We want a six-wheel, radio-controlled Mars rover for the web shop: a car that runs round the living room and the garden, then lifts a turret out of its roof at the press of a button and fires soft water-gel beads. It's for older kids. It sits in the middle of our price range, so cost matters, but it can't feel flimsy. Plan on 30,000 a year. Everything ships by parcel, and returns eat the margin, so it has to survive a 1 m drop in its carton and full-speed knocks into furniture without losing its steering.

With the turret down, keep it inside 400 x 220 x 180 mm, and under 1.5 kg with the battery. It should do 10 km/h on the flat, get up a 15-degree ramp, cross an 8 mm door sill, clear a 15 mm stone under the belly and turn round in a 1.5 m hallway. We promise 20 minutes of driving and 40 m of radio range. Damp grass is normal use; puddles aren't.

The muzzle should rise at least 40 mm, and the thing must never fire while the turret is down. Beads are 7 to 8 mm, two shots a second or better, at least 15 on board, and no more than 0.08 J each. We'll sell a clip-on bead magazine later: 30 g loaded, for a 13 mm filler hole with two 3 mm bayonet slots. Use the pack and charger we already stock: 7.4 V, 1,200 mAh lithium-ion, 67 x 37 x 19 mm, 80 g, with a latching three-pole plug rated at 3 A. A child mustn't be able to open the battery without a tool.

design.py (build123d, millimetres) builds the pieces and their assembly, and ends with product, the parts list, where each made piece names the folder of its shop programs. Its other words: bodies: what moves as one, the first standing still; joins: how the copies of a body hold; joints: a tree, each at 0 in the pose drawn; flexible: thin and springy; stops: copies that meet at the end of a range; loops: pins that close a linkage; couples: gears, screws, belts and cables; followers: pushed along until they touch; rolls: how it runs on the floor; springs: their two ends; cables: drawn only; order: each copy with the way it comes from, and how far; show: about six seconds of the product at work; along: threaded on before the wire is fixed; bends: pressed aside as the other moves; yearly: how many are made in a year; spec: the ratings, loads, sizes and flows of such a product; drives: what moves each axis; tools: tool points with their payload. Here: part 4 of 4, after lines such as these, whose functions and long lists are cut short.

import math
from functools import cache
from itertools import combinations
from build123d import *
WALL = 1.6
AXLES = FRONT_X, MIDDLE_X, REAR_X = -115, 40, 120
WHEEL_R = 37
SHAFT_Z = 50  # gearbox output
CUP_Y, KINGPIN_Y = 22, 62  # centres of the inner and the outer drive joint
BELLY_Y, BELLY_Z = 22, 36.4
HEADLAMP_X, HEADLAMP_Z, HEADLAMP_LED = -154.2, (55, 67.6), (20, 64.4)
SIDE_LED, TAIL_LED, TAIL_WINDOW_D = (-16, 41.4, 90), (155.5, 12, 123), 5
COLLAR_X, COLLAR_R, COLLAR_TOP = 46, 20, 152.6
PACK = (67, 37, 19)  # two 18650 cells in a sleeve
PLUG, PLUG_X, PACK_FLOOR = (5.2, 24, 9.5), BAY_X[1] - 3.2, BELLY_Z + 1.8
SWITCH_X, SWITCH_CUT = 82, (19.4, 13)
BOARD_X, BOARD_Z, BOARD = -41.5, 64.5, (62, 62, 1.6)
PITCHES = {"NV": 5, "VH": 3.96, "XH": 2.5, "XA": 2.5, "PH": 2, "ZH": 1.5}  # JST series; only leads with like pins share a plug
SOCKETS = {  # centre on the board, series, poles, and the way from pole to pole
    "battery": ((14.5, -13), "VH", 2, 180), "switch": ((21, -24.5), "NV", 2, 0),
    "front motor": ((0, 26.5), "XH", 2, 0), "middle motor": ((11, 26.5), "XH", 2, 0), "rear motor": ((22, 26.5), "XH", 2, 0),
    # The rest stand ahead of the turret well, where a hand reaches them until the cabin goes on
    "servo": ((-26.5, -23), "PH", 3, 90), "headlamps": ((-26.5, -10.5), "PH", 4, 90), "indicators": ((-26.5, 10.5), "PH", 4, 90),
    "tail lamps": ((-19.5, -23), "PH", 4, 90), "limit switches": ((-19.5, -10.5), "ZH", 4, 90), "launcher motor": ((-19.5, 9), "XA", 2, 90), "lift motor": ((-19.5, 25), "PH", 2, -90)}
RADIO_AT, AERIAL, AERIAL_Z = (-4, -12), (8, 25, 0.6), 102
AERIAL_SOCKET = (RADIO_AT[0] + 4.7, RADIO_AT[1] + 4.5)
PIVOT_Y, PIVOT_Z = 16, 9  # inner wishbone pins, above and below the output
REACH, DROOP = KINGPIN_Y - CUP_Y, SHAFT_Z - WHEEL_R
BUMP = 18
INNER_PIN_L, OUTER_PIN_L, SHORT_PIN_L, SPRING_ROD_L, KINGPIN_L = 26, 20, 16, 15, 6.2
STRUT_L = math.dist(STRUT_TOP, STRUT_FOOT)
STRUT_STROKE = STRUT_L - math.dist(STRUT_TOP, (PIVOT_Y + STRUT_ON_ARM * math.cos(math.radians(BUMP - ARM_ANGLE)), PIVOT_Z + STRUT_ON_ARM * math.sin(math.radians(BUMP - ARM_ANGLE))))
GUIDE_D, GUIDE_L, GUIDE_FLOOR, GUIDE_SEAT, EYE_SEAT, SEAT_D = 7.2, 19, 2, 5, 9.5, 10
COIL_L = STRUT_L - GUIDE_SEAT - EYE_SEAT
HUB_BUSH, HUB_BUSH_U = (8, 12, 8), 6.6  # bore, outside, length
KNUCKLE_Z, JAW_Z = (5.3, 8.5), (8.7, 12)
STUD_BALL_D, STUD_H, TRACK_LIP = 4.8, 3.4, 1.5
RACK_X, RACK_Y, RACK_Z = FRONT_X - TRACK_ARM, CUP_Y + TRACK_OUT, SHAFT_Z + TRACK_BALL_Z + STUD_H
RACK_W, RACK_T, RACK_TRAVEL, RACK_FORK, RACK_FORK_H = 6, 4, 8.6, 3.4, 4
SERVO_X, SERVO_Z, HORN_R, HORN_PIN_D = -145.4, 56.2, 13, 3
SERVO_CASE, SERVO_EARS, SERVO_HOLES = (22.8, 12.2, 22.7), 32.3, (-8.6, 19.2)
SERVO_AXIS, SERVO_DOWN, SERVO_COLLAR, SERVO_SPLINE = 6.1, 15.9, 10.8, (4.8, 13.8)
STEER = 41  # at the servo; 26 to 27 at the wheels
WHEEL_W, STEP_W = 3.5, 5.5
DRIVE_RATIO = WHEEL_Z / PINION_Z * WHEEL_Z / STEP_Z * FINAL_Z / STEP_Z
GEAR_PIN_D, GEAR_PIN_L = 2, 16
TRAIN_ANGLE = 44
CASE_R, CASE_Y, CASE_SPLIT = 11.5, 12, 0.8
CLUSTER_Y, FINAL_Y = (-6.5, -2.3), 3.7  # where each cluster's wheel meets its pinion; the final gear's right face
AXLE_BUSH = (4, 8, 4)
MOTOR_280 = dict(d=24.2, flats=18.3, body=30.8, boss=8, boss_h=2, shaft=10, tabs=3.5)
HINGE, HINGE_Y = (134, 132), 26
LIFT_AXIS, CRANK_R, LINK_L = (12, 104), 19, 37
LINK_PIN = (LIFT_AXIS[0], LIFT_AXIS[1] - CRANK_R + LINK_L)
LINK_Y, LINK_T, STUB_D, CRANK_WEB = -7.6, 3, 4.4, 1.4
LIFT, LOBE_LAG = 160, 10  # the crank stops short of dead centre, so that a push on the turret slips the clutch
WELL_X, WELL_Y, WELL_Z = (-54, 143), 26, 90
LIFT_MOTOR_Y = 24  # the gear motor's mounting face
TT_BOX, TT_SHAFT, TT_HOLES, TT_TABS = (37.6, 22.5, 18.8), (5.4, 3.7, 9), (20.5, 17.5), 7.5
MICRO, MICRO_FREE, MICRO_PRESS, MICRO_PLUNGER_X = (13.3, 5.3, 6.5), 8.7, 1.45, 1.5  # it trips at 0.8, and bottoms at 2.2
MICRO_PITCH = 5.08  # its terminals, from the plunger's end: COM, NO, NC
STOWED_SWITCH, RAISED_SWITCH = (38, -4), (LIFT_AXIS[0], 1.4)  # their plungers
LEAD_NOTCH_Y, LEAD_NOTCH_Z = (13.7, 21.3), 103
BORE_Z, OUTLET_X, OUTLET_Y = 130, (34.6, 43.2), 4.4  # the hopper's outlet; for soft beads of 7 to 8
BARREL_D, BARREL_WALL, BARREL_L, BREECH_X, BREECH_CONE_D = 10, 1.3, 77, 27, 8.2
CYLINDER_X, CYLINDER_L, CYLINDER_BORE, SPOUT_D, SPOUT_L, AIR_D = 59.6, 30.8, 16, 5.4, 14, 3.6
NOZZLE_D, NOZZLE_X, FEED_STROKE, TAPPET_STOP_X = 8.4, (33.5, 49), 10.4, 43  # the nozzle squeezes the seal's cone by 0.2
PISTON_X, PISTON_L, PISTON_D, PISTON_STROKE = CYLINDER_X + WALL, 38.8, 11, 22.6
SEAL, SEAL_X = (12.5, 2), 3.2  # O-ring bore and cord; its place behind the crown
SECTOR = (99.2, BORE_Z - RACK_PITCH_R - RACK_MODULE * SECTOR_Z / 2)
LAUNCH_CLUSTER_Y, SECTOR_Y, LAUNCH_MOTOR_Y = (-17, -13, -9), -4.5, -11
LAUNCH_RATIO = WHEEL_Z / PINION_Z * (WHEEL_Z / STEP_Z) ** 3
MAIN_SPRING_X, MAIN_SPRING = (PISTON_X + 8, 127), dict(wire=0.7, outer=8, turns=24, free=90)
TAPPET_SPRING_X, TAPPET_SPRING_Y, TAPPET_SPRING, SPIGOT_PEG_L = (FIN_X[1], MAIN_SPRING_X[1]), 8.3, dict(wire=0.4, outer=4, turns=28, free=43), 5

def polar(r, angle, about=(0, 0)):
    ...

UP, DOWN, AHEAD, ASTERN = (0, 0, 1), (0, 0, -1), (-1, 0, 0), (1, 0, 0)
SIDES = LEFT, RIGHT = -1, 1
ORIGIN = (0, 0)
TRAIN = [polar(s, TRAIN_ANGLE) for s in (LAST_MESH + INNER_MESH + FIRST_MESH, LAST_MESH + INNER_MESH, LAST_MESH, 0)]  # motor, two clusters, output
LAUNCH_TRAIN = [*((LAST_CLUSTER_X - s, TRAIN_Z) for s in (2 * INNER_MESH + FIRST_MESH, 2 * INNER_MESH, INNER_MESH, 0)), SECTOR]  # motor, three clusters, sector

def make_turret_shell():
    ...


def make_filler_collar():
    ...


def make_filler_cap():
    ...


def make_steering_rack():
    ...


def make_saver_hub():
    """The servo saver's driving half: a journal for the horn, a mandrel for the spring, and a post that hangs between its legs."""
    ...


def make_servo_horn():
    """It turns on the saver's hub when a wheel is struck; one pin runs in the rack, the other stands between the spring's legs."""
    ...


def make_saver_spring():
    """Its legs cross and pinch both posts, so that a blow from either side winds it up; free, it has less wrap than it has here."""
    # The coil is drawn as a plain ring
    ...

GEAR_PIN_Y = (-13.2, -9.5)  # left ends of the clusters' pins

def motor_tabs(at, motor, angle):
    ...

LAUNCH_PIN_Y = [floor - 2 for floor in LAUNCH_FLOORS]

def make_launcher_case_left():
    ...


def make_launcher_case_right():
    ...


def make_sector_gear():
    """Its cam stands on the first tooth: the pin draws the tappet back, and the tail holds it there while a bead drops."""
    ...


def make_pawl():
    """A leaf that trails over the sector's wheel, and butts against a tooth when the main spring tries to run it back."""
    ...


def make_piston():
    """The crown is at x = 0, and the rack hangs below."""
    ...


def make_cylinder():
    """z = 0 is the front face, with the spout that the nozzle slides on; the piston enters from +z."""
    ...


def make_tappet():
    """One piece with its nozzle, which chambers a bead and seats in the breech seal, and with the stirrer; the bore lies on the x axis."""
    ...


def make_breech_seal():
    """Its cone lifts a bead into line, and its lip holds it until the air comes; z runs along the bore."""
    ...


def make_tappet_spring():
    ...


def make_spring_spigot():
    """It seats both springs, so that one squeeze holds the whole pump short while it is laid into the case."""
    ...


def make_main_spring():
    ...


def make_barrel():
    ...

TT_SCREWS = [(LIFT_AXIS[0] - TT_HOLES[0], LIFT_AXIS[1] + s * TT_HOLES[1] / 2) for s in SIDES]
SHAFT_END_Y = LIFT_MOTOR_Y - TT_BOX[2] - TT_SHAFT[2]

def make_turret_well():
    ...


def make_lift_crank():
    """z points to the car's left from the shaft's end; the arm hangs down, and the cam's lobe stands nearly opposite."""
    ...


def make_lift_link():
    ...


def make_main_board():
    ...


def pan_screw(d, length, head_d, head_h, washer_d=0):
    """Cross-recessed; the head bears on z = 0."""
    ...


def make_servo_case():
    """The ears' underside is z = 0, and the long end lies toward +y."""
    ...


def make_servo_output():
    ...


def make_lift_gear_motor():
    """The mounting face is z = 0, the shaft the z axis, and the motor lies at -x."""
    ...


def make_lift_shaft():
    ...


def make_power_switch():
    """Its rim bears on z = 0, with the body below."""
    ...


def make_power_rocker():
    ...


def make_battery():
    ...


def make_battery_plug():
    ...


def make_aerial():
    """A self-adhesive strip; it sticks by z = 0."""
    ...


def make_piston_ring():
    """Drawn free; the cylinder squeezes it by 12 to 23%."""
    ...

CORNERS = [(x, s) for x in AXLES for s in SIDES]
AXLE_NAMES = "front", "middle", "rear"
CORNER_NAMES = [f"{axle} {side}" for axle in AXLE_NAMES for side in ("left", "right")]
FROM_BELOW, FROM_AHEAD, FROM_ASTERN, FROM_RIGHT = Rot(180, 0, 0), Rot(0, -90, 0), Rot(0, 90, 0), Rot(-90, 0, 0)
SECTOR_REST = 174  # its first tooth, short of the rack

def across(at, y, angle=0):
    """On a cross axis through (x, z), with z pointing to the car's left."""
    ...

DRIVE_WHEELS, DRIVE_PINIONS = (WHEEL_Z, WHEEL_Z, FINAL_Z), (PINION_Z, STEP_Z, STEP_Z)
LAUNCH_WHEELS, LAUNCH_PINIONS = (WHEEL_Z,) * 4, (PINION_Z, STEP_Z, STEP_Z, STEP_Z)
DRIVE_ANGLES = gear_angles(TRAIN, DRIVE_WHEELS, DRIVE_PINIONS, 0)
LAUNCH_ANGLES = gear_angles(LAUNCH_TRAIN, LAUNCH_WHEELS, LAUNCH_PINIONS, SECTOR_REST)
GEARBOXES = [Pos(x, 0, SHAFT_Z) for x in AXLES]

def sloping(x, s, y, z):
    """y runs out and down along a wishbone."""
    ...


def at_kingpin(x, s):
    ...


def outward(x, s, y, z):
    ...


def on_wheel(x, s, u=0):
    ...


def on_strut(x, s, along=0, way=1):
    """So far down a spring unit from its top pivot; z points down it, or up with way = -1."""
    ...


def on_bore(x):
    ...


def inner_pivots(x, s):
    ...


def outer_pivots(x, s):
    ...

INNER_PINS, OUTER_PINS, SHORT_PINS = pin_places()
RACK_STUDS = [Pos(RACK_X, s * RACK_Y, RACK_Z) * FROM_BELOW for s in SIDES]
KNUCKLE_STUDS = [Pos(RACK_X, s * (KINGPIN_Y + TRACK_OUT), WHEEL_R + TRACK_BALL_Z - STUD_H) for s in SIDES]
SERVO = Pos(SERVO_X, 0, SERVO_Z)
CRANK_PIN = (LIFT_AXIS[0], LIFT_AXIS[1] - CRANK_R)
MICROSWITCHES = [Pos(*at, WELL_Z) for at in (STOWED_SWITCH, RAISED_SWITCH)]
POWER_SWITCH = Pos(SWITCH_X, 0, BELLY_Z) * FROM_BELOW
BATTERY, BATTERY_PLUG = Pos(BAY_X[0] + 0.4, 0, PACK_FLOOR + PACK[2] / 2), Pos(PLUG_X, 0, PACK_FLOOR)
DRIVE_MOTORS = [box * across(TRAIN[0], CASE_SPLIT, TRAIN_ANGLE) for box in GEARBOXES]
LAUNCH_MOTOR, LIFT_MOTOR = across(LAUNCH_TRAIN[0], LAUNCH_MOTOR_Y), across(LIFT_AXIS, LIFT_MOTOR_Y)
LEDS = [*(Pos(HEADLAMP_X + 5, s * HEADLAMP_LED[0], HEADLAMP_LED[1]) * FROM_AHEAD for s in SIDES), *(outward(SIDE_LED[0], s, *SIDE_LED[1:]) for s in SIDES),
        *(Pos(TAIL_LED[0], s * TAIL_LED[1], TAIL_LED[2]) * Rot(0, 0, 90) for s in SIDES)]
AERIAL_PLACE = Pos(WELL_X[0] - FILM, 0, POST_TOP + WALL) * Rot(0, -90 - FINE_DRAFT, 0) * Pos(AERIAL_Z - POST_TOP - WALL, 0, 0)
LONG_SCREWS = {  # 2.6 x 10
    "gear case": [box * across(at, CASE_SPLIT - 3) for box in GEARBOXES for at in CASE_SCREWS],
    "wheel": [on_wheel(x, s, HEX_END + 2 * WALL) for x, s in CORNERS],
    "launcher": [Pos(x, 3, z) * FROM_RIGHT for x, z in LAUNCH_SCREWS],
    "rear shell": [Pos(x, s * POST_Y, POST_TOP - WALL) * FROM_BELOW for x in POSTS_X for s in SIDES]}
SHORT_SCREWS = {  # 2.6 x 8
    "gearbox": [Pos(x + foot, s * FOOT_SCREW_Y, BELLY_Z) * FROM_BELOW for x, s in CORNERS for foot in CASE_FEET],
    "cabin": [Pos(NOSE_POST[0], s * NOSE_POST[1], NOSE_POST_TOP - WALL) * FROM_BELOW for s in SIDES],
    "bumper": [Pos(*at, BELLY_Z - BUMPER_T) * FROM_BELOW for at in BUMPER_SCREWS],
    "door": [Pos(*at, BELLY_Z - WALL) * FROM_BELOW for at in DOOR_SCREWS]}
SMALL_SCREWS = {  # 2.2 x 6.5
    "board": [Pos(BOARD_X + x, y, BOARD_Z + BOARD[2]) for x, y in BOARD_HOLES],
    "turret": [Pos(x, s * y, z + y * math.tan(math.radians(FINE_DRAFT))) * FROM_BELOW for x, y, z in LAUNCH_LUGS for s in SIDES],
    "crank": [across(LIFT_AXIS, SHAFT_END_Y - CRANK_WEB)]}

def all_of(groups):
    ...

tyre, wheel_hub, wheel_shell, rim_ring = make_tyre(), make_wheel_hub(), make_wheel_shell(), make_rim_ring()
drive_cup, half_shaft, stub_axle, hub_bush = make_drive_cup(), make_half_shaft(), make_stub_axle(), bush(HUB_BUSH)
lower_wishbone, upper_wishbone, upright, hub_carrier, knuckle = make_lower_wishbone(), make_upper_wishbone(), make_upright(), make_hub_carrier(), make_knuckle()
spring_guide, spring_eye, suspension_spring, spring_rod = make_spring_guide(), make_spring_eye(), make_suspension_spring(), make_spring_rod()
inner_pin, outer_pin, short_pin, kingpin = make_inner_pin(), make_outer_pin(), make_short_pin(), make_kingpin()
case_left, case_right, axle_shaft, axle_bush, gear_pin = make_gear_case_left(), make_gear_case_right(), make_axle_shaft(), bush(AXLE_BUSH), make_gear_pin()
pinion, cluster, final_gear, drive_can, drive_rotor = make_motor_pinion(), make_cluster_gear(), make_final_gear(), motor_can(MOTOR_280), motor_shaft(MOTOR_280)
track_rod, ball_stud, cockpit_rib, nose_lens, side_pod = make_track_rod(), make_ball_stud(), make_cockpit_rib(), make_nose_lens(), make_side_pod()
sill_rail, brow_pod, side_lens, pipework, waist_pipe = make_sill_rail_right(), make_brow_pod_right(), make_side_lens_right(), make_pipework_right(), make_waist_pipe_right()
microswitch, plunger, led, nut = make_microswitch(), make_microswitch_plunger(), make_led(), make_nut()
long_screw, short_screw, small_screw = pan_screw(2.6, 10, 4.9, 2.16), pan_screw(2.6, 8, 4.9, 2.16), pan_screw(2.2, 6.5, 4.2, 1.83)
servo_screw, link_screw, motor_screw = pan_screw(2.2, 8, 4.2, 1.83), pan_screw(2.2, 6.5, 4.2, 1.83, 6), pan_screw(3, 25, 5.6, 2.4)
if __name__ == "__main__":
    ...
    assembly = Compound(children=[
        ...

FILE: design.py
        Location() * waist_pipe,  # Waist pipe right-1
        Location() * make_turret_shell(),  # Turret shell-1
        Location() * make_filler_collar(),  # Filler collar-1
        Location() * make_filler_cap(),  # Filler cap-1
        *[on_wheel(*corner) * tyre for corner in CORNERS],  # Tyre
        *[on_wheel(*corner) * wheel_hub for corner in CORNERS],  # Wheel hub
        *[on_wheel(*corner) * wheel_shell for corner in CORNERS],  # Wheel shell
        *[on_wheel(*corner) * rim_ring for corner in CORNERS],  # Rim ring
        *[on_wheel(*corner) * stub_axle for corner in CORNERS],  # Stub axle
        *[on_wheel(*corner, HUB_BUSH_U) * hub_bush for corner in CORNERS],  # Hub bush
        *[sloping(x, s, CUP_Y, SHAFT_Z) * half_shaft for x, s in CORNERS],  # Half shaft
        *[outward(x, s, CUP_Y, SHAFT_Z) * drive_cup for x, s in CORNERS],  # Drive cup
        *[sloping(x, s, PIVOT_Y, SHAFT_Z - PIVOT_Z) * lower_wishbone for x, s in CORNERS],  # Lower wishbone
        *[sloping(x, s, PIVOT_Y, SHAFT_Z + PIVOT_Z) * upper_wishbone for x, s in CORNERS],  # Upper wishbone
        *[at_kingpin(*corner) * upright for corner in CORNERS[2:]],  # Upright
        *[at_kingpin(*corner) * hub_carrier for corner in CORNERS[:2]],  # Hub carrier
        *[at_kingpin(*corner) * knuckle for corner in CORNERS[:2]],  # Knuckle
        *[Pos(x, s * KINGPIN_Y, WHEEL_R) * turn * Pos(0, 0, JAW_Z[1]) * kingpin for x, s in CORNERS[:2] for turn in (FROM_BELOW, Location())],  # Kingpin
        *[on_strut(*corner) * spring_guide for corner in CORNERS],  # Spring guide
        *[on_strut(*corner, GUIDE_SEAT) * suspension_spring for corner in CORNERS],  # Suspension spring
        *[on_strut(*corner, GUIDE_L - GUIDE_FLOOR, -1) * spring_rod for corner in CORNERS],  # Spring rod
        *[on_strut(*corner, STRUT_L, -1) * spring_eye for corner in CORNERS],  # Spring eye
        *[place * inner_pin for place in INNER_PINS],  # Inner pin
        *[place * outer_pin for place in OUTER_PINS],  # Outer pin
        *[place * short_pin for place in SHORT_PINS],  # Short pin
        *[box * case_left for box in GEARBOXES],  # Gear case left
        *[box * case_right for box in GEARBOXES],  # Gear case right
        *[box * across(ORIGIN, 0) * axle_shaft for box in GEARBOXES],  # Axle shaft
        *[outward(x, s, CASE_Y - AXLE_BUSH[2], SHAFT_Z) * axle_bush for x, s in CORNERS],  # Axle bush
        *[box * across(ORIGIN, FINAL_Y) * final_gear for box in GEARBOXES],  # Final gear
        *[place * drive_can for place in DRIVE_MOTORS],  # Drive motor
        *[place * drive_rotor for place in DRIVE_MOTORS],  # Drive motor shaft
        *[place * pinion for place in [*(box * across(TRAIN[0], CLUSTER_Y[0] + STEP_W - WHEEL_W, DRIVE_ANGLES[0]) for box in GEARBOXES), across(LAUNCH_TRAIN[0], LAUNCH_CLUSTER_Y[0] + STEP_W - WHEEL_W, LAUNCH_ANGLES[0])]],  # Motor pinion
        *[place * cluster for place in [*(box * across(*shaft) for box in GEARBOXES for shaft in zip(TRAIN[1:], CLUSTER_Y, DRIVE_ANGLES[1:])), *map(across, LAUNCH_TRAIN[1:], LAUNCH_CLUSTER_Y, LAUNCH_ANGLES[1:])]],  # Cluster gear
        *[place * gear_pin for place in [*(box * across(at, y + GEAR_PIN_L) for box in GEARBOXES for at, y in zip(TRAIN[1:], GEAR_PIN_Y)), *(across(at, y + GEAR_PIN_L) for at, y in zip(LAUNCH_TRAIN[1:], LAUNCH_PIN_Y))]],  # Gear pin
        Pos(RACK_X, 0, RACK_Z) * make_steering_rack(),  # Steering rack-1
        *[sloping(RACK_X, s, RACK_Y, RACK_Z - STUD_H) * track_rod for s in SIDES],  # Track rod
        *[place * ball_stud for place in KNUCKLE_STUDS + RACK_STUDS],  # Ball stud
        SERVO * make_servo_case(),  # Servo-1
        *[SERVO * Pos(0, y, 2.5) * servo_screw for y in SERVO_HOLES],  # Servo screw
        SERVO * make_servo_output(),  # Servo output-1
        SERVO * make_saver_hub(),  # Saver hub-1
        SERVO * make_saver_spring(),  # Saver spring-1
        SERVO * make_servo_horn(),  # Servo horn-1
        SERVO * Pos(0, 0, SERVO_SPLINE[1] + 1.2) * pan_screw(2, 4, 4, 1.6),  # Horn screw-1
        Location() * make_turret_well(),  # Turret well-1
        LIFT_MOTOR * make_lift_gear_motor(),  # Lift motor-1
        LIFT_MOTOR * make_lift_shaft(),  # Lift motor shaft-1
        *[Pos(x, WELL_Y, z) * FROM_RIGHT * motor_screw for x, z in TT_SCREWS],  # Lift motor screw
        *[across(at, LIFT_MOTOR_Y - TT_BOX[2]) * nut for at in TT_SCREWS],  # Lift motor nut
        across(LIFT_AXIS, SHAFT_END_Y) * make_lift_crank(),  # Lift crank-1
        across(CRANK_PIN, LINK_Y) * make_lift_link(),  # Lift link-1
        *[across(at, LINK_Y - LINK_T - 0.15) * link_screw for at in (CRANK_PIN, LINK_PIN)],  # Link screw
        *[place * microswitch for place in MICROSWITCHES],  # Limit switch
        *[place * Pos(0, 0, -pressed) * plunger for place, pressed in zip(MICROSWITCHES, (MICRO_PRESS, 0))],  # Limit switch plunger
        Location() * make_launcher_case_left(),  # Launcher case left-1
        Location() * make_launcher_case_right(),  # Launcher case right-1
        LAUNCH_MOTOR * drive_can,  # Launcher motor-1
        LAUNCH_MOTOR * drive_rotor,  # Launcher motor shaft-1
        across(SECTOR, SECTOR_Y, SECTOR_REST) * make_sector_gear(),  # Sector gear-1
        Location() * make_pawl(),  # Pawl-1
        on_bore(PISTON_X) * make_piston(),  # Piston-1
        on_bore(PISTON_X + SEAL_X) * FROM_ASTERN * make_piston_ring(),  # Piston ring-1
        on_bore(CYLINDER_X) * FROM_ASTERN * make_cylinder(),  # Cylinder-1
        on_bore(0) * make_tappet(),  # Tappet-1
        Pos(TAPPET_SPRING_X[0], TAPPET_SPRING_Y, BORE_Z) * FROM_ASTERN * make_tappet_spring(),  # Tappet spring-1
        on_bore(MAIN_SPRING_X[0]) * FROM_ASTERN * make_main_spring(),  # Main spring-1
        on_bore(MAIN_SPRING_X[1] + WALL) * FROM_AHEAD * make_spring_spigot(),  # Spring spigot-1
        on_bore(0) * FROM_ASTERN * make_breech_seal(),  # Breech seal-1
        on_bore(BREECH_X) * FROM_AHEAD * make_barrel(),  # Barrel-1
        Pos(BOARD_X, 0, BOARD_Z) * make_main_board(),  # Main board-1
        AERIAL_PLACE * make_aerial(),  # Aerial-1
        POWER_SWITCH * make_power_switch(),  # Power switch-1
        POWER_SWITCH * make_power_rocker(),  # Power rocker-1
        BATTERY * make_battery(),  # Battery-1
        BATTERY_PLUG * make_battery_plug(),  # Battery plug-1
        *[place * led for place in LEDS[:2]],  # Headlamp LED
        *[place * led for place in LEDS[2:4]],  # Indicator LED
        *[place * led for place in LEDS[4:]],  # Tail LED
        *[place * long_screw for place in all_of(LONG_SCREWS)],  # Long screw
        *[place * short_screw for place in all_of(SHORT_SCREWS)],  # Short screw
        *[place * small_screw for place in all_of(SMALL_SCREWS)],  # Small screw
    ])


# ---------------------------------------------------------------- product

BLACK, RED, SILVER, SMOKY = "#232326 plastic", "#c8202c plastic", "silver paint", "#77777a plastic"
POM = "acetal (POM)"
MADE = {  # material, finish
    "Hull": ("ABS", BLACK), "Battery door": ("ABS", BLACK), "Bumper": ("PA6", BLACK), "Headlamp bar": ("PC", "#2a3f8f clear plastic"),
    "Cabin shell": ("ABS", BLACK), "Glazing": ("PC", "#3a35b8 plastic"), "Cockpit rib": ("ABS", RED), "Nose lens": ("PC", "#b9b9b9 plastic"),
    "Sill rail left": ("ABS", RED), "Sill rail right": ("ABS", RED), "Brow pod left": ("ABS", RED), "Brow pod right": ("ABS", RED),
    "Side lens left": ("PC", SMOKY), "Side lens right": ("PC", SMOKY), "Rear shell": ("ABS", RED), "Tail cover": ("PC", "#d8505c clear plastic"), "Side pod": ("ABS", BLACK),
    "Pipework left": ("ABS", SILVER), "Pipework right": ("ABS", SILVER), "Waist pipe left": ("ABS", SILVER), "Waist pipe right": ("ABS", SILVER),
    "Turret shell": ("ABS", BLACK), "Filler collar": ("ABS", SILVER), "Filler cap": ("rubber EPDM", "#232326 rubber"),
    "Tyre": ("rubber", "#d0303a rubber"), "Wheel hub": ("ABS", BLACK), "Wheel shell": ("ABS", BLACK), "Rim ring": ("ABS", SILVER),
    "Stub axle": ("PA6-GF30", BLACK), "Half shaft": ("PA6-GF30", BLACK), "Drive cup": ("PA6-GF30", BLACK),
    "Lower wishbone": ("PA6-GF30", BLACK), "Upper wishbone": ("PA6-GF30", BLACK), "Upright": ("PA6-GF30", BLACK), "Hub carrier": ("PA6-GF30", BLACK), "Knuckle": ("PA6-GF30", BLACK),
    "Spring guide": (POM, BLACK), "Spring eye": (POM, BLACK), "Suspension spring": ("stainless steel 304", "stainless steel"), "Main spring": ("stainless steel 304", "stainless steel"),
    **{pin: ("cold-heading steel C10C", "zinc steel") for pin in ("Kingpin", "Spring rod", "Inner pin", "Outer pin", "Short pin")},
    "Gear case left": ("ABS", BLACK), "Gear case right": ("ABS", BLACK), "Axle shaft": ("steel C45", "steel"),
    "Final gear": ("PA6", "white plastic"), "Motor pinion": ("PA6", "white plastic"), "Cluster gear": (POM, "white plastic"), "Sector gear": (POM, "white plastic"),
    "Steering rack": ("PA6-GF30", BLACK), "Track rod": (POM, BLACK), "Servo horn": (POM, "white plastic"), "Saver hub": (POM, "white plastic"), "Saver spring": ("spring steel", "steel"),
    "Turret well": ("ABS", BLACK), "Lift crank": (POM, "white plastic"), "Lift link": ("PA6", BLACK), "Launcher case left": ("ABS", BLACK), "Launcher case right": ("ABS", BLACK),
    "Piston": ("PA6", "white plastic"), "Cylinder": (POM, "white plastic"), "Tappet": (POM, BLACK), "Tappet spring": ("stainless steel 304", "stainless steel"),
    "Spring spigot": (POM, "white plastic"), "Pawl": ("PA6", "white plastic"), "Breech seal": ("silicone", "#d8d8d0 rubber"), "Barrel": ("aluminium 6061-T6", "aluminium"),
    "Main board": ("FR4", "green plastic")}
DRIVE_RPM, LAUNCH_RPM = 19000, 11000
SUPPRESSED = "suppressed with a varistor ring and 10 nF from each brush to the can"
DRIVE_MOTOR_NAME = f"small brushed DC motor 280, 7.4 V, {DRIVE_RPM} rpm, 2.9 A stall, built-in PTC, knurled shaft, {SUPPRESSED}"
LAUNCH_MOTOR_NAME = f"small brushed DC motor 280, 7.4 V, {LAUNCH_RPM} rpm, 2.5 A stall, built-in PTC, knurled shaft, {SUPPRESSED}"
SERVO_NAME, LIFT_MOTOR_NAME = "MG90S micro servo, 5 V, 0.18 N m", f"TT gear motor 220:1, 6 V, 45 rpm, 0.25 N m stall, overload clutch, one shaft, solder tabs, {SUPPRESSED}"
MICRO_NAME, ROCKER_NAME = "D2HW sealed microswitch with long-stroke pin plunger, 1 A 24 V", "rectangular rocker switch 21 x 15, cut-out 19.2 x 13, 1-pole, 10 A"


def unit(name, material, finish, grams, **more):
    return {"bought": name, "material": material, "finish": finish, "grams": grams, **more}


def thread(male, d, pitch, start, end):
    return {"threads": [{"male": male, "d": d, "pitch": pitch, "from": [0, 0, start], "to": [0, 0, end]}]}


BOUGHT = {
    "Drive motor": unit(DRIVE_MOTOR_NAME, "steel", "zinc steel", 41.5), "Drive motor shaft": unit(DRIVE_MOTOR_NAME, "steel", "steel", 0.4),
    "Launcher motor": unit(LAUNCH_MOTOR_NAME, "steel", "zinc steel", 41.5), "Launcher motor shaft": unit(LAUNCH_MOTOR_NAME, "steel", "steel", 0.4),
    "Servo": unit(SERVO_NAME, "ABS", BLACK, 12.7), "Servo output": unit(SERVO_NAME, "brass", "brass", 0.7, **thread(False, 2, 0.4, SERVO_SPLINE[1], SERVO_SPLINE[1] - 4)),
    "Lift motor": unit(LIFT_MOTOR_NAME, "ABS", "yellow plastic", 28), "Lift motor shaft": unit(LIFT_MOTOR_NAME, POM, "white plastic", 0.8),
    "Limit switch": unit(MICRO_NAME, "PA6", BLACK, 0.5), "Limit switch plunger": unit(MICRO_NAME, "PA6", RED, 0.01),
    "Power switch": unit(ROCKER_NAME, "PA6", BLACK, 3), "Power rocker": unit(ROCKER_NAME, "PA6", BLACK, 1),
    "Battery": unit("Li-ion battery pack 2 x 18650, 7.4 V 1200 mAh, with protection board and thermistor", "steel", "#1560d8 plastic", 80),
    "Aerial": unit("2.4 GHz self-adhesive antenna 25 x 8, with U.FL lead", "copper", BLACK, 0.4),
    "Battery plug": unit("JST SM 3-pole latching plug and socket, mated", "PA6", BLACK, 1),
    "Headlamp LED": unit("LED 3 mm white, 20 mA", "acrylic", "clear", 0.1), "Indicator LED": unit("LED 3 mm amber, 20 mA", "acrylic", "#ffb000 plastic", 0.1),
    "Tail LED": unit("LED 3 mm red, 20 mA", "acrylic", RED, 0.1),
    "Hub bush": unit("sintered bronze bush 8 x 12 x 8", "sintered bronze", "bronze", 3.3), "Axle bush": unit("sintered bronze bush 4 x 8 x 4", "sintered bronze", "bronze", 1),
    "Ball stud": unit("ball stud 4.8 mm, M2 x 4, hexagon socket", "steel", "blackened steel", 0.5, **thread(True, 2, -0.4, 0, -RACK_T)),
    "Link screw": unit("washer-head tapping screw 2.2 x 6.5, washer 6", "steel", "zinc steel", 0.3, **thread(True, 2.2, -0.8, 0, -6.5)),
    "Piston ring": unit("O-ring 12.5 x 2, silicone 40 Shore A, greased", "silicone", "#c8602c rubber", 0.17),
    "Gear pin": {"bought": "ISO2338 2x16"}, "Horn screw": {"bought": "ISO7045 M2x4"},  # set with thread locker
    "Lift motor screw": {"bought": "ISO7045 M3x25"}, "Lift motor nut": {"bought": "ISO10511 M3"},
    "Long screw": {"bought": "TAPPING 2.6x10"}, "Short screw": {"bought": "TAPPING 2.6x8"}, "Small screw": {"bought": "TAPPING 2.2x6.5"}, "Servo screw": {"bought": "TAPPING 2.2x8"}}
SCREWS = {}
for kind, groups in (("Long screw", LONG_SCREWS), ("Short screw", SHORT_SCREWS), ("Small screw", SMALL_SCREWS)):
    numbers = iter(range(1, 100))
    SCREWS |= {job: [f"{kind}-{next(numbers)}" for _ in places] for job, places in groups.items()}

X_AXIS, Y_AXIS, Z_AXIS = (1, 0, 0), (0, 1, 0), (0, 0, 1)
LEFTWARD = (0, -1, 0)
bodies, joins, joints, stops, loops, couples, springs, drives = {"frame": ["Hull-1"]}, [], [], [], [], [], [], []


def spot(place, *local):
    return [round(v, 3) for v in (place * Pos(*local or (0, 0, 0))).position]


def copies(number, *pieces):
    return [f"{piece}-{number}" for piece in pieces]


def joint(name, kind, on, members, at, axis, **more):
    """A joint, and the body of the same name that it moves."""
    bodies[name] = members
    joints.append({"name": name, "type": kind, "on": on, "moves": name, "at": list(at), "axis": list(axis), **more})


def put(names, way=None, travel=60, **more):
    step = {"put": [names] if isinstance(names, str) else names, **more}
    return step | {"from": list(way), "travel": travel} if way else step


def group(name, *steps):
    return {"group": name, "steps": list(steps)}


def gear_train(name, on, last, centres, gears, wheels, pinions, rotor):
    """The shafts before a train's last one, and their meshes."""
    names = [f"{name} motor", *(f"{name} gear {k}" for k in range(1, len(gears) - 1)), last]
    for k in range(len(gears) - 2, -1, -1):
        joint(names[k], "hinge", on, [gears[k], rotor] if k == 0 else [gears[k]], (centres[k][0], 0, centres[k][1]), Y_AXIS)
        couples.append({"follows": names[k], "drive": names[k + 1], "ratio": -wheels[k] / pinions[k], "between": [gears[k], gears[k + 1]]})
    joins.append([gears[0], rotor, "press"])


def axle(n):
    """Gearbox n, from the front; gives its steps of assembly."""
    x, name = AXLES[n - 1], AXLE_NAMES[n - 1]
    left, right, shaft, final, can, rotor, pinion = copies(n, "Gear case left", "Gear case right", "Axle shaft", "Final gear", "Drive motor", "Drive motor shaft", "Motor pinion")
    cups, bushes, clusters, pins = ([f"{piece}-{2 * n - 1}", f"{piece}-{2 * n}"] for piece in ("Drive cup", "Axle bush", "Cluster gear", "Gear pin"))
    joint(f"{name} axle", "hinge", "frame", [shaft, final, *cups], (x, 0, SHAFT_Z), Y_AXIS)
    gear_train(name, "frame", f"{name} axle", [(x + u, SHAFT_Z + v) for u, v in TRAIN], [pinion, *clusters, final], DRIVE_WHEELS, DRIVE_PINIONS, rotor)
    joins.extend([[piece, shaft, "press"] for piece in (final, *cups)] + [[pin, left, "press"] for pin in pins] + [[b, case, "press"] for b, case in zip(bushes, (left, right))])
    drives.append({"joint": f"{name} axle", "by": [can, rotor], "rated": 0.035, "peak": 0.14, "speed": round(6 * DRIVE_RPM / DRIVE_RATIO)})
    return [group(f"{name} output", put(shaft), put(final, Y_AXIS, 25)), group(f"{name} motor", put([can, rotor]), put(pinion, LEFTWARD, 12)),
            group(f"{name} gearbox", put(left), put(bushes[0], LEFTWARD, 25), put(pins, Y_AXIS, 25), put(clusters[0], Y_AXIS, 25), put(clusters[1], Y_AXIS, 25), put(f"@{name} output", Y_AXIS, 40),
                  put(f"@{name} motor", Y_AXIS, 40), put(right, Y_AXIS, 50), put(bushes[1], Y_AXIS, 30), put(SCREWS["gear case"][3 * n - 3:3 * n], LEFTWARD, 40), put(cups[0], LEFTWARD, 25), put(cups[1], Y_AXIS, 25)),
            put(f"@{name} gearbox", UP, 80), put(SCREWS["gearbox"][4 * n - 4:4 * n], DOWN, 30)]


def corner(n):
    """Suspension, drive line and wheel n; gives the steps that fit the suspension, and those that fit the wheel."""
    (x, s), name, steered = CORNERS[n - 1], CORNER_NAMES[n - 1], n <= 2
    out, lift = (0, s, 0), (s, 0, 0)
    lower, upper, guide, eye, rod_pin, spring, shaft, stub, bearing, top_pin = copies(
        n, "Lower wishbone", "Upper wishbone", "Spring guide", "Spring eye", "Spring rod", "Suspension spring", "Half shaft", "Stub axle", "Hub bush", "Short pin")
    tyre, hub, shell, ring = copies(n, "Tyre", "Wheel hub", "Wheel shell", "Rim ring")
    inner, outer, kingpins = ([f"{piece}-{2 * n - 1}", f"{piece}-{2 * n}"] for piece in ("Inner pin", "Outer pin", "Kingpin"))
    foot_pin, case, screw = f"Outer pin-{12 + n}", f"Gear case {name.split()[1]}-{(n + 1) // 2}", SCREWS["wheel"][n - 1]
    carrier, knuckle, stud = f"Hub carrier-{n}" if steered else f"Upright-{n - 2}", f"Knuckle-{n}", f"Ball stud-{n}"
    centre, top = (x, s * KINGPIN_Y, WHEEL_R), on_strut(x, s)
    up_strut = [a - b for a, b in zip(spot(top), spot(top, 0, 0, 1))]

    joint(f"{name} suspension", "hinge", "frame", [lower], inner_pivots(x, s)[0], lift, range=[-0.1, BUMP], holds_by="load")  # the ground lifts it against its spring
    joint(f"{name} upright", "hinge", f"{name} suspension", [carrier, *outer, *(kingpins if steered else [bearing])], outer_pivots(x, s)[0], lift)
    joint(f"{name} upper arm", "hinge", "frame", [upper, foot_pin], inner_pivots(x, s)[1], lift)
    joint(f"{name} spring guide", "hinge", "frame", [guide, spring], spot(top), lift)
    joint(f"{name} spring", "slide", f"{name} spring guide", [eye, rod_pin], spot(top), up_strut, range=[0, round(STRUT_STROKE, 2)])
    if steered:
        joint(f"{name} track rod", "ball", "rack", [f"Track rod-{n}"], spot(RACK_STUDS[n - 1], 0, 0, STUD_H), (0, s * REACH, -DROOP))
        joint(f"{name} knuckle", "ball", f"{name} track rod", [knuckle, bearing, stud], spot(KNUCKLE_STUDS[n - 1], 0, 0, STUD_H), Z_AXIS)
        loops.extend({"between": [f"{name} upright", f"{name} knuckle"], "at": (*centre[:2], WHEEL_R + way * sum(KNUCKLE_Z) / 2), "axis": Z_AXIS} for way in SIDES)  # the kingpins
        joins.extend([f"Track rod-{n}", f"Ball stud-{k}", "snap"] for k in (n, n + 2))
    joint(f"{name} wheel", "hinge", f"{name} knuckle" if steered else f"{name} upright", [stub, hub, tyre, shell, ring, screw], centre, Y_AXIS)
    joint(f"{name} half shaft", "ball", "frame", [shaft], (x, s * CUP_Y, SHAFT_Z), (0, REACH, -s * DROOP))
    loops.extend([{"between": [f"{name} upper arm", f"{name} upright"], "at": outer_pivots(x, s)[1], "axis": X_AXIS},
                  {"between": [f"{name} spring", f"{name} upper arm"], "at": spot(top, 0, 0, STRUT_L), "axis": X_AXIS},
                  {"type": "slot", "between": [f"{name} wheel", f"{name} half shaft"], "at": centre, "axis": X_AXIS, "along": Y_AXIS}])
    couples.extend([{"follows": f"{name} half shaft.turn", "drive": f"{name} wheel", "ratio": 1, "between": [shaft, stub]},
                    {"follows": f"{name.split()[0]} axle", "drive": f"{name} half shaft.turn", "ratio": 1, "between": [f"Drive cup-{n}", shaft]}])
    stops.extend([{"joint": f"{name} suspension", "at": 0, "between": [rod_pin, guide]}, {"joint": f"{name} suspension", "at": BUMP, "between": [eye, guide]}])
    springs.append({"copy": spring, "from": [f"{name} spring guide", spot(top, 0, 0, GUIDE_SEAT)], "to": [f"{name} spring", spot(top, 0, 0, GUIDE_SEAT + COIL_L)]})
    joins.extend([[pin, case, "press"] for pin in (*inner, top_pin)] + [[pin, carrier, "press"] for pin in outer + kingpins * steered])
    joins.extend([[foot_pin, upper, "press"], [rod_pin, eye, "press"], [bearing, knuckle if steered else carrier, "press"], [tyre, hub, "glue"], [ring, shell, "glue"]])

    inward = (0, -s, 0)
    hub_steps = [put(knuckle if steered else carrier), put(bearing, out, 15), put(stub, inward, 35)]
    if steered:
        hub_steps += [put(stud, UP, 20), put(carrier, inward, 25), put(kingpins[0], DOWN, 15), put(kingpins[1], UP, 15)]
    return [group(f"{name} spring unit", put(eye), put(spring, up_strut, 35), put(guide, up_strut, 30), put(rod_pin, up_strut, 40)), group(f"{name} hub", *hub_steps),
            put(f"@{name} spring unit", path=[[-22 * v for v in up_strut], [0, s * 60, 0]]), put(top_pin, path=[[-SHORT_PIN_L - 1, 0, 0], [0, 0, 50]]),
            put(upper, (0, s * 0.85, -0.53), 60, turn={"at": inner_pivots(x, s)[1], "axis": lift, "angle": -14}), put(foot_pin, path=[[-OUTER_PIN_L - 4, 0, 0], [0, s * 40, 0]]),
            put(lower, (0, s * REACH, -DROOP), 60), *(put(pin, AHEAD if steered else ASTERN, 60 if steered else 190 - x) for pin in inner), put(shaft, path=[[0, s * 2.5, 0], [0, s * REACH, -DROOP]]), put(f"@{name} hub", out, 40),
            put(outer, path=[[-OUTER_PIN_L - 1, 0, 0], [0, s * 40, 0]])], [
            group(f"{name} wheel", put(hub), put(tyre, out, 25), put(shell, out, 25), put(ring, out, 10)), put(f"@{name} wheel", out, 40), put(screw, out, 40)]


# Steering: the horn's pin runs in the rack's slot, and a track rod turns each knuckle.
joint("steering", "hinge", "frame", ["Servo output-1", "Saver hub-1", "Saver spring-1", "Servo horn-1", "Horn screw-1"], spot(SERVO), Z_AXIS, range=[-STEER, STEER])
joint("rack", "slide", "frame", ["Steering rack-1", "Ball stud-3", "Ball stud-4"], (RACK_X, 0, RACK_Z), Y_AXIS, range=[-RACK_TRAVEL, RACK_TRAVEL])
loops.append({"type": "slot", "between": ["rack", "steering"], "at": spot(SERVO, HORN_R, 0, RACK_Z + RACK_T + 3 - SERVO_Z), "axis": Z_AXIS, "along": X_AXIS})

running_gear, wheel_steps = [], []
for n in (2, 3, 1):  # the press reaches the middle axle's pins before the rear one is in
    running_gear += axle(n)
    for k in (2 * n - 1, 2 * n):
        suspension, wheel = corner(k)
        running_gear += suspension
        wheel_steps += wheel

# Turret: a crank and link raise it from dead centre, and the gear motor's friction holds it up
joint("lift", "hinge", "frame", ["Lift motor shaft-1", "Lift crank-1", *SCREWS["crank"], "Link screw-1"], (LIFT_AXIS[0], 0, LIFT_AXIS[1]), Y_AXIS, range=[0, LIFT])
joint("lift link", "hinge", "lift", ["Lift link-1"], (CRANK_PIN[0], LINK_Y, CRANK_PIN[1]), Y_AXIS)
joint("turret", "hinge", "frame", [*copies(1, "Launcher case left", "Launcher case right", "Turret shell", "Filler collar", "Launcher motor", "Barrel", "Cylinder", "Spring spigot", "Main spring", "Tappet spring", "Breech seal", "Pawl"),
                                   *(f"Gear pin-{n}" for n in range(7, 11)), "Short pin-7", "Short pin-8", "Link screw-2", *SCREWS["launcher"], *SCREWS["turret"]], (HINGE[0], 0, HINGE[1]), Y_AXIS)
loops.append({"between": ["lift link", "turret"], "at": (LINK_PIN[0], LINK_Y, LINK_PIN[1]), "axis": Y_AXIS})
joint("stowed switch", "slide", "frame", ["Limit switch plunger-1"], spot(MICROSWITCHES[0]), Z_AXIS, range=[-0.1, MICRO_PRESS])
joint("raised switch", "slide", "frame", ["Limit switch plunger-2"], spot(MICROSWITCHES[1]), Z_AXIS, range=[-MICRO_PRESS, 0])

# Launcher: the sector's cam draws the tappet back, its blade stirs the hopper, a bead drops, and the tappet's spring chambers it. Meanwhile
# the sector's teeth wind the piston back to 12 N (0.11 N m with friction), and then let it go; the bead leaves at about 19 m/s.
joint("fire", "hinge", "turret", ["Sector gear-1"], (SECTOR[0], 0, SECTOR[1]), Y_AXIS)
gear_train("launcher", "turret", "fire", LAUNCH_TRAIN, ["Motor pinion-4", "Cluster gear-7", "Cluster gear-8", "Cluster gear-9", "Sector gear-1"], LAUNCH_WHEELS, LAUNCH_PINIONS, "Launcher motor shaft-1")
joint("piston", "slide", "turret", ["Piston-1", "Piston ring-1"], spot(on_bore(PISTON_X)), X_AXIS, range=[0, PISTON_STROKE])
joint("feed", "slide", "turret", ["Tappet-1"], spot(on_bore(NOZZLE_X[0])), X_AXIS, range=[0, FEED_STROKE])
springs.append({"copy": "Tappet spring-1", "from": ["feed", (TAPPET_SPRING_X[0], TAPPET_SPRING_Y, BORE_Z)], "to": ["turret", (TAPPET_SPRING_X[1], TAPPET_SPRING_Y, BORE_Z)]})
springs.append({"copy": "Main spring-1", "from": ["piston", spot(on_bore(MAIN_SPRING_X[0]))], "to": ["turret", spot(on_bore(MAIN_SPRING_X[1]))]})
joint("filler", "slide", "turret", ["Filler cap-1"], (COLLAR_X, 0, COLLAR_TOP), Z_AXIS, range=[0, 8], comes_out=True, holds_by=["Filler cap-1", "Filler collar-1"])
joint("power", "hinge", "frame", ["Power rocker-1"], spot(POWER_SWITCH, 0, 0, 1), LEFTWARD, range=[0, 20], holds_by=["Power rocker-1", "Power switch-1"])

drives += [{"joint": "steering", "by": ["Servo-1", "Servo output-1"], "rated": 0.06, "peak": 0.18, "speed": 500},
           {"joint": "lift", "by": ["Lift motor-1", "Lift motor shaft-1"], "rated": 0.06, "peak": 0.25, "speed": 200},
           {"joint": "fire", "by": ["Launcher motor-1", "Launcher motor shaft-1"], "rated": 0.11, "peak": 0.45, "speed": round(6 * LAUNCH_RPM / LAUNCH_RATIO)}]
joins += [[f"{trim} {side}-1", seat, "glue"] for side in ("left", "right") for trim, seat in
          (("Sill rail", "Cabin shell-1"), ("Brow pod", "Cabin shell-1"), ("Side lens", "Cabin shell-1"), ("Pipework", "Rear shell-1"), ("Waist pipe", "Rear shell-1"))]
joins += [[f"{trim}-{n}", seat, "glue"] for n in (1, 2) for trim, seat in (("Cockpit rib", "Cabin shell-1"), ("Nose lens", "Cabin shell-1"), ("Side pod", "Rear shell-1"),
                                                                       ("Headlamp LED", "Headlamp bar-1"), ("Indicator LED", "Cabin shell-1"), ("Tail LED", "Turret well-1"), ("Limit switch", "Turret well-1"))]
joins += [["Glazing-1", "Cabin shell-1", "glue"], ["Tail cover-1", "Rear shell-1", "glue"], ["Headlamp bar-1", "Hull-1", "glue"], ["Filler collar-1", "Turret shell-1", "glue"],
          ["Aerial-1", "Turret well-1", "glue"], ["Power switch-1", "Hull-1", "snap"],
          ["Barrel-1", "Launcher case left-1", "glue"],
          ["Short pin-7", "Launcher case left-1", "press"], ["Short pin-8", "Launcher case right-1", "press"], *([f"Gear pin-{n}", "Launcher case right-1", "press"] for n in range(7, 11))]


def each_side(piece, travel, up=0):
    return [put(f"{piece} {side}-1" if f"{piece} {side}" in MADE else f"{piece}-{n}", (0, s, up), travel) for n, (side, s) in enumerate((("left", LEFT), ("right", RIGHT)), 1)]


order = [
    put("Hull-1"), *running_gear,
    *(put(f"Track rod-{n}", path=[[0, 0, 5], [0, s * 60, 0]]) for n, s in enumerate(SIDES, 1)),
    group("rack", put("Steering rack-1"), put(["Ball stud-3", "Ball stud-4"], DOWN, 15)), put("@rack", UP, 50),
    put(["Servo-1", "Servo output-1"], UP), put(["Servo screw-1", "Servo screw-2"], UP),
    group("servo saver", put("Saver hub-1"), put("Saver spring-1", DOWN, 12), put("Servo horn-1", DOWN, 12)), put("@servo saver", UP, 40), put("Horn screw-1", UP, 40),
    put(["Power switch-1", "Power rocker-1"], DOWN, 30), put("Battery plug-1", DOWN, 40), put("Main board-1", UP), put(SCREWS["board"], UP),
    group("headlamps", put("Headlamp bar-1"), put(["Headlamp LED-1", "Headlamp LED-2"], ASTERN, 12)), put("@headlamps", UP, 50),
    put("Bumper-1", path=[[0, 0, -6], [-60, 0, 0]]), put(SCREWS["bumper"], DOWN, 20),
    group("launcher motor", put(["Launcher motor-1", "Launcher motor shaft-1"]), put("Motor pinion-4", LEFTWARD, 12)),
    group("air pump", put("Piston-1"), put("Piston ring-1", AHEAD, 10), put("Cylinder-1", AHEAD, 35), put("Tappet-1", path=[[-4, 0, 0], [0, 30, 0]]), put("Breech seal-1", AHEAD, 10),
          put(["Main spring-1", "Tappet spring-1"], ASTERN, 45), put("Spring spigot-1", ASTERN, 35)),
    group("turret", put("Launcher case right-1"), put([f"Gear pin-{n}" for n in range(7, 11)], LEFTWARD, 30), put("@launcher motor", LEFTWARD, 45), put("@air pump", LEFTWARD, 30),
          put("Sector gear-1", LEFTWARD, 30), put("Pawl-1", LEFTWARD, 20), *(put(f"Cluster gear-{n}", LEFTWARD, 35) for n in (9, 8, 7)),
          put("Launcher case left-1", LEFTWARD, 35), put(SCREWS["launcher"], Y_AXIS, 40), put("Barrel-1", AHEAD, 40),
          put("Turret shell-1", UP, 40), put(SCREWS["turret"], DOWN, 50), put("Filler collar-1", UP, 15), put("Filler cap-1", UP, 15)),
    group("lift drive", put(["Lift motor-1", "Lift motor shaft-1"]), put("Lift crank-1", LEFTWARD, 15), put(SCREWS["crank"], LEFTWARD, 20)),
    group("turret module", put("Turret well-1"), put("Aerial-1", AHEAD, 10), put(["Tail LED-1", "Tail LED-2"], UP, 15),
          *(put(copies(n, "Limit switch", "Limit switch plunger"), UP, 50) for n in (1, 2)), put("@lift drive", UP, 60),
          put("Lift motor nut-1", UP, 50), put(["Lift motor screw-1", "Lift motor screw-2"], Y_AXIS, 40), put("Lift motor nut-2", path=[[0, -5, 0], [0, 0, 50]]),
          put("@turret", UP, 60), put("Short pin-7", LEFTWARD, 35), put("Short pin-8", Y_AXIS, 35),
          put("Lift link-1", path=[[0, -3.3, 0], [0, 0, -50]]), put(["Link screw-1", "Link screw-2"], LEFTWARD, 50)),
    put("@turret module", UP, 60),
    group("cabin", put("Cabin shell-1"), put("Glazing-1", DOWN, 60), put(["Nose lens-1", "Nose lens-2"], (-0.5, 0, 0.87), 60), *each_side("Sill rail", 25, 0.6), *each_side("Side lens", 20),
          put(["Brow pod left-1", "Brow pod right-1"], UP, 30), put(["Cockpit rib-1", "Cockpit rib-2"], UP, 60),
          *(put(f"Indicator LED-{n}", path=[[0, -s * 8, 0], [0, 0, -30]]) for n, s in enumerate(SIDES, 1))),
    put("@cabin", UP, 90), put(SCREWS["cabin"], DOWN, 60),
    group("rear body", put("Rear shell-1"), put("Tail cover-1", (1, 0, 0.5), 30), *each_side("Side pod", 15), *each_side("Pipework", 35), *each_side("Waist pipe", 20)),
    put("@rear body", UP, 90), put(SCREWS["rear shell"], DOWN, 100),
    *wheel_steps,
    put("Battery-1", DOWN, 40), put("Battery door-1", DOWN, 20), put(SCREWS["door"], DOWN, 20)]

def pole(socket, k):
    """Where lead k leaves its plug on the board."""
    centre, series, poles, angle = SOCKETS[socket]
    x, y = polar((k - (poles - 1) / 2) * PITCHES[series], angle, centre)
    return BOARD_X + x, y, BOARD_Z + BOARD[2]


def lead(d, colour, *corners, on_turret=0):
    """Straight runs with a bend at each corner; the first corners may ride on the turret."""
    points = [Vector(p) for p in corners]
    through = [(0, points[0], points[1] - points[0])]
    for k, (before, here, after) in enumerate(zip(points, points[1:], points[2:]), 1):
        a, b = here - before, after - here
        reach = min((3 * d + 2) * math.tan(math.radians(a.get_angle(b) / 2)) + 1, a.length * (0.95 if k == 1 else 0.48), b.length * (0.95 if k == len(points) - 2 else 0.48))
        through += [(k, here - a.normalized() * reach, a), (k, here + b.normalized() * reach, b)]
    through.append((len(points) - 1, points[-1], points[-1] - points[-2]))
    return {"d": d, "finish": f"{colour} rubber", "through": [["turret" if k < on_turret else "frame", [round(v, 2) for v in at], [round(v, 3) for v in way.normalized()]] for k, at, way in through]}


def into(socket, k, z):
    """Over the socket at height z, and down into it."""
    return (*pole(socket, k)[:2], z), pole(socket, k)


def harness():
    pack_end = spot(BATTERY, PACK[0], 0, 0)[0]
    for k, (colour, s) in enumerate((("red", -1), ("black", 1))):
        for name, x, z in zip(AXLE_NAMES, AXLES, (84 + 3 * k, 91 + 1.6 * k, 95 + 1.6 * k)):
            u, v = motor_tabs(TRAIN[0], MOTOR_280, TRAIN_ANGLE)[k]
            tab, socket = (x + u, 34.7, SHAFT_Z + v), f"{name} motor"
            yield lead(1.3, colour, tab, (*tab[:2], z), (pole(socket, k)[0] + (12 if x > 0 else -9), 34.7, z), *into(socket, k, 80))
        z, y = LIFT_AXIS[1] + s * TT_TABS, LIFT_MOTOR_Y - TT_BOX[2] / 2
        notch_y, notch_z = sum(LEAD_NOTCH_Y) / 2 + s, LEAD_NOTCH_Z + 3
        yield lead(1.1, colour, (LIFT_AXIS[0] - 52.8, y, z), (-44, y, z), (-49, notch_y, notch_z), (-61, notch_y, notch_z), *into("lift motor", k, 84))
        x, z = motor_tabs(LAUNCH_TRAIN[0], MOTOR_280, 0)[k]
        yield lead(1.1, colour, (x, 22, z), (x + 14, 22, z), (112, 19.5, 112 + s), (134, 16, 122 + s), (136 + s, 0, 106), (124, -19 + s, 93), (-32, -19 + s, 93),
                   (-47, -notch_y, notch_z), (-61, -notch_y, notch_z), *into("launcher motor", k, 84), on_turret=4)
        for n, (x, y) in enumerate((STOWED_SWITCH, RAISED_SWITCH)):
            pin, z = x - MICRO_PLUNGER_X + k * MICRO_PITCH, WELL_Z - 2.7  # red on NO, black on COM; they leave sideways, over the middle spring tower
            yield lead(0.9, colour, (pin, y, z), (pin, y + 5 + k, z), (pin - 9, 6 + 2 * n, z), (pin - 15, 6 + 2 * n, 82 - s), (-14, 5 + n, 80), *into("limit switches", 2 * n + k, 79))
        for n, side in enumerate(SIDES):
            z = HEADLAMP_LED[1] - s * 1.25
            yield lead(0.9, colour, (HEADLAMP_X + 8.8, side * HEADLAMP_LED[0], z), (-138, side * 19, z), (-129, side * 18, 78 - s), (-118, side * 17, 91 + k), (-76, side * 8 - 8, 93 + k), *into("headlamps", 2 * n + k, 84))
            x = SIDE_LED[0] + s * 1.25
            yield lead(0.9, colour, (x, side * (SIDE_LED[1] - 3.8), SIDE_LED[2]), (x, side * 30.5, SIDE_LED[2]), (x - 6, side * 30, 108 - s), (-82, side * 28, 106 - s), (-82, side * 12, 98 - s),
                       *into("indicators", 2 * n + k, 96))  # slack enough to plug them in with the cabin lifted
            y, z = side * TAIL_LED[1] + s * 1.25, 96 + 2.4 * n + 1.2 * k
            yield lead(0.9, colour, (TAIL_LED[0], y, TAIL_LED[2] - 3.8), (TAIL_LED[0], y, z + 2), (153, -26, z), (138, -33, z), (-56, -33, z), *into("tail lamps", 2 * n + k, 84))
        z = PACK_FLOOR + PLUG[2] / 2
        yield lead(1.3, colour, (pack_end, -3, 54), (PLUG_X + s, -17.8, 54), (PLUG_X + s, -17.8, z), (PLUG_X + s, -PLUG[1] / 2, z))
        yield lead(1.3, colour, (PLUG_X + s, PLUG[1] / 2, z), (PLUG_X + s, 16.8, z), (PLUG_X + s, 16.8, 85), *into("battery", k, 85))
        x, z = SWITCH_X + 7 * k, 91 + 2 * k
        yield lead(1.6, "red", (x, 0, BELLY_Z + 19), (x + 4 - 4 * k, -12, 64), (86 + 2 * k, -22, 82), (76, -32.5, z), (-4, -32.5, z), *into("switch", k, 84))
    z = PACK_FLOOR + PLUG[2] - 1.8
    yield lead(1.1, "white", (pack_end, -6, 52.5), (PLUG_X, -16, 52.5), (PLUG_X, -16, z), (PLUG_X, -PLUG[1] / 2, z))  # the pack's centre tap, for the charger
    for k, colour in enumerate(("orange", "red", "brown")):
        yield lead(0.9, colour, (-141, -SERVO_AXIS, 44 + k), (-141, -15 - k, 44 + k), (-141, -15 - k, 70), (-129, -20 - k, 79), (-118, -21 - k, 91), (-80, -24 - k, 91), *into("servo", k, 82))
    x, y, z = BOARD_X + AERIAL_SOCKET[0], AERIAL_SOCKET[1], BOARD_Z + BOARD[2]
    yield lead(1.1, "grey", (x, y, z), (x, y, z + 12), (-62, y, 86), (-62, y, AERIAL_Z), spot(AERIAL_PLACE, 0, y, AERIAL[2]))


# Supply: the 7.4 V pack feeds the board through its SM plug (22 AWG), the rocker switch (20 AWG; VH and NV sockets) and a resettable fuse. The fuse holds
# the plug's 3 A, passes a start of 9 A, and opens within seconds of a stall; the pack cuts a short at 12 A.
#   7.4 V:        a MOSFET bridge for the three axle motors, 2.9 A each at stall (22 AWG, XH sockets), and a small one for the lift motor, 1 A through
#                 a dropping resistor (26 AWG, PH socket); the two transistors of a leg have separate, interlocked gates. A MOSFET switches the
#                 launcher motor, 2.5 A at stall (24 AWG, latching XA socket).
#   5 V, 2 A:     step-down converter; steering servo, 0.7 A at stall (PH socket), and six lamps on four switched outputs, 0.1 A (28 AWG, PH sockets).
#   3.3 V, 2 A:   step-down converter of its own; radio controller with its aerial, 0.4 A, and two limit switches (28 AWG, ZH socket).
# The rocker switch cuts every drive, and the controller stops them when the handset's signal is lost.
cables = list(harness())

product = {
    "name": "Six-wheel RC Mars rover",
    "yearly": 30000,
    "pieces": {name: {"folder": name.lower().replace(" ", "_"), "material": material, "finish": finish, **({"flexible": True} if name == "Pawl" else {})}
               for name, (material, finish) in MADE.items()} | BOUGHT,
    "bodies": bodies,
    "joins": joins,
    "joints": joints,
    "stops": stops,
    "loops": loops,
    "couples": couples,
    "followers": [{"joint": "piston", "between": ["Piston-1", "Sector gear-1"], "toward": -1},
                  {"joint": "feed", "between": ["Tappet-1", "Sector gear-1"], "toward": -1},
                  {"joint": "stowed switch", "between": ["Limit switch plunger-1", "Launcher case left-1"], "toward": 1},
                  {"joint": "raised switch", "between": ["Limit switch plunger-2", "Lift crank-1"], "toward": 1}],
    "springs": springs,
    "bends": [["Pawl-1", "Sector gear-1"]],
    "drives": drives,
    "tools": [{"on": "Barrel-1", "at": spot(on_bore(BREECH_X - BARREL_L)), "payload_kg": 0.03}],
    "rolls": {"along": AHEAD, "wheels": [[f"{name} wheel", f"Tyre-{n}"] for n, name in enumerate(CORNER_NAMES, 1)]},
    "cables": cables,
    "order": order,
    "show": [*({"move": {"roll": 60 * (k + 1), **{f"{name} suspension": 7 * (n // 2 == k) for n, name in enumerate(CORNER_NAMES)}}, "seconds": 0.4, "steady": True} for k in range(4)),
             {"move": {"steering": STEER}, "seconds": 0.5}, {"move": {"steering": -STEER}, "seconds": 0.7}, {"move": {"steering": 0, "lift": LIFT}, "seconds": 1.2},
             {"move": {"fire": 720}, "light": True, "seconds": 1.5, "steady": True}, {"move": {"lift": 0}, "seconds": 1}],
    "spec": {"size": [355, 200, 155], "grams": 1300, "volts": 7.4,
             "flows": [{"of": "air", "bar": 0.5, "in": spot(on_bore(CYLINDER_X + 1)), "out": spot(on_bore(BREECH_X - BARREL_L + 2)), "bore": 3.5}]},
}
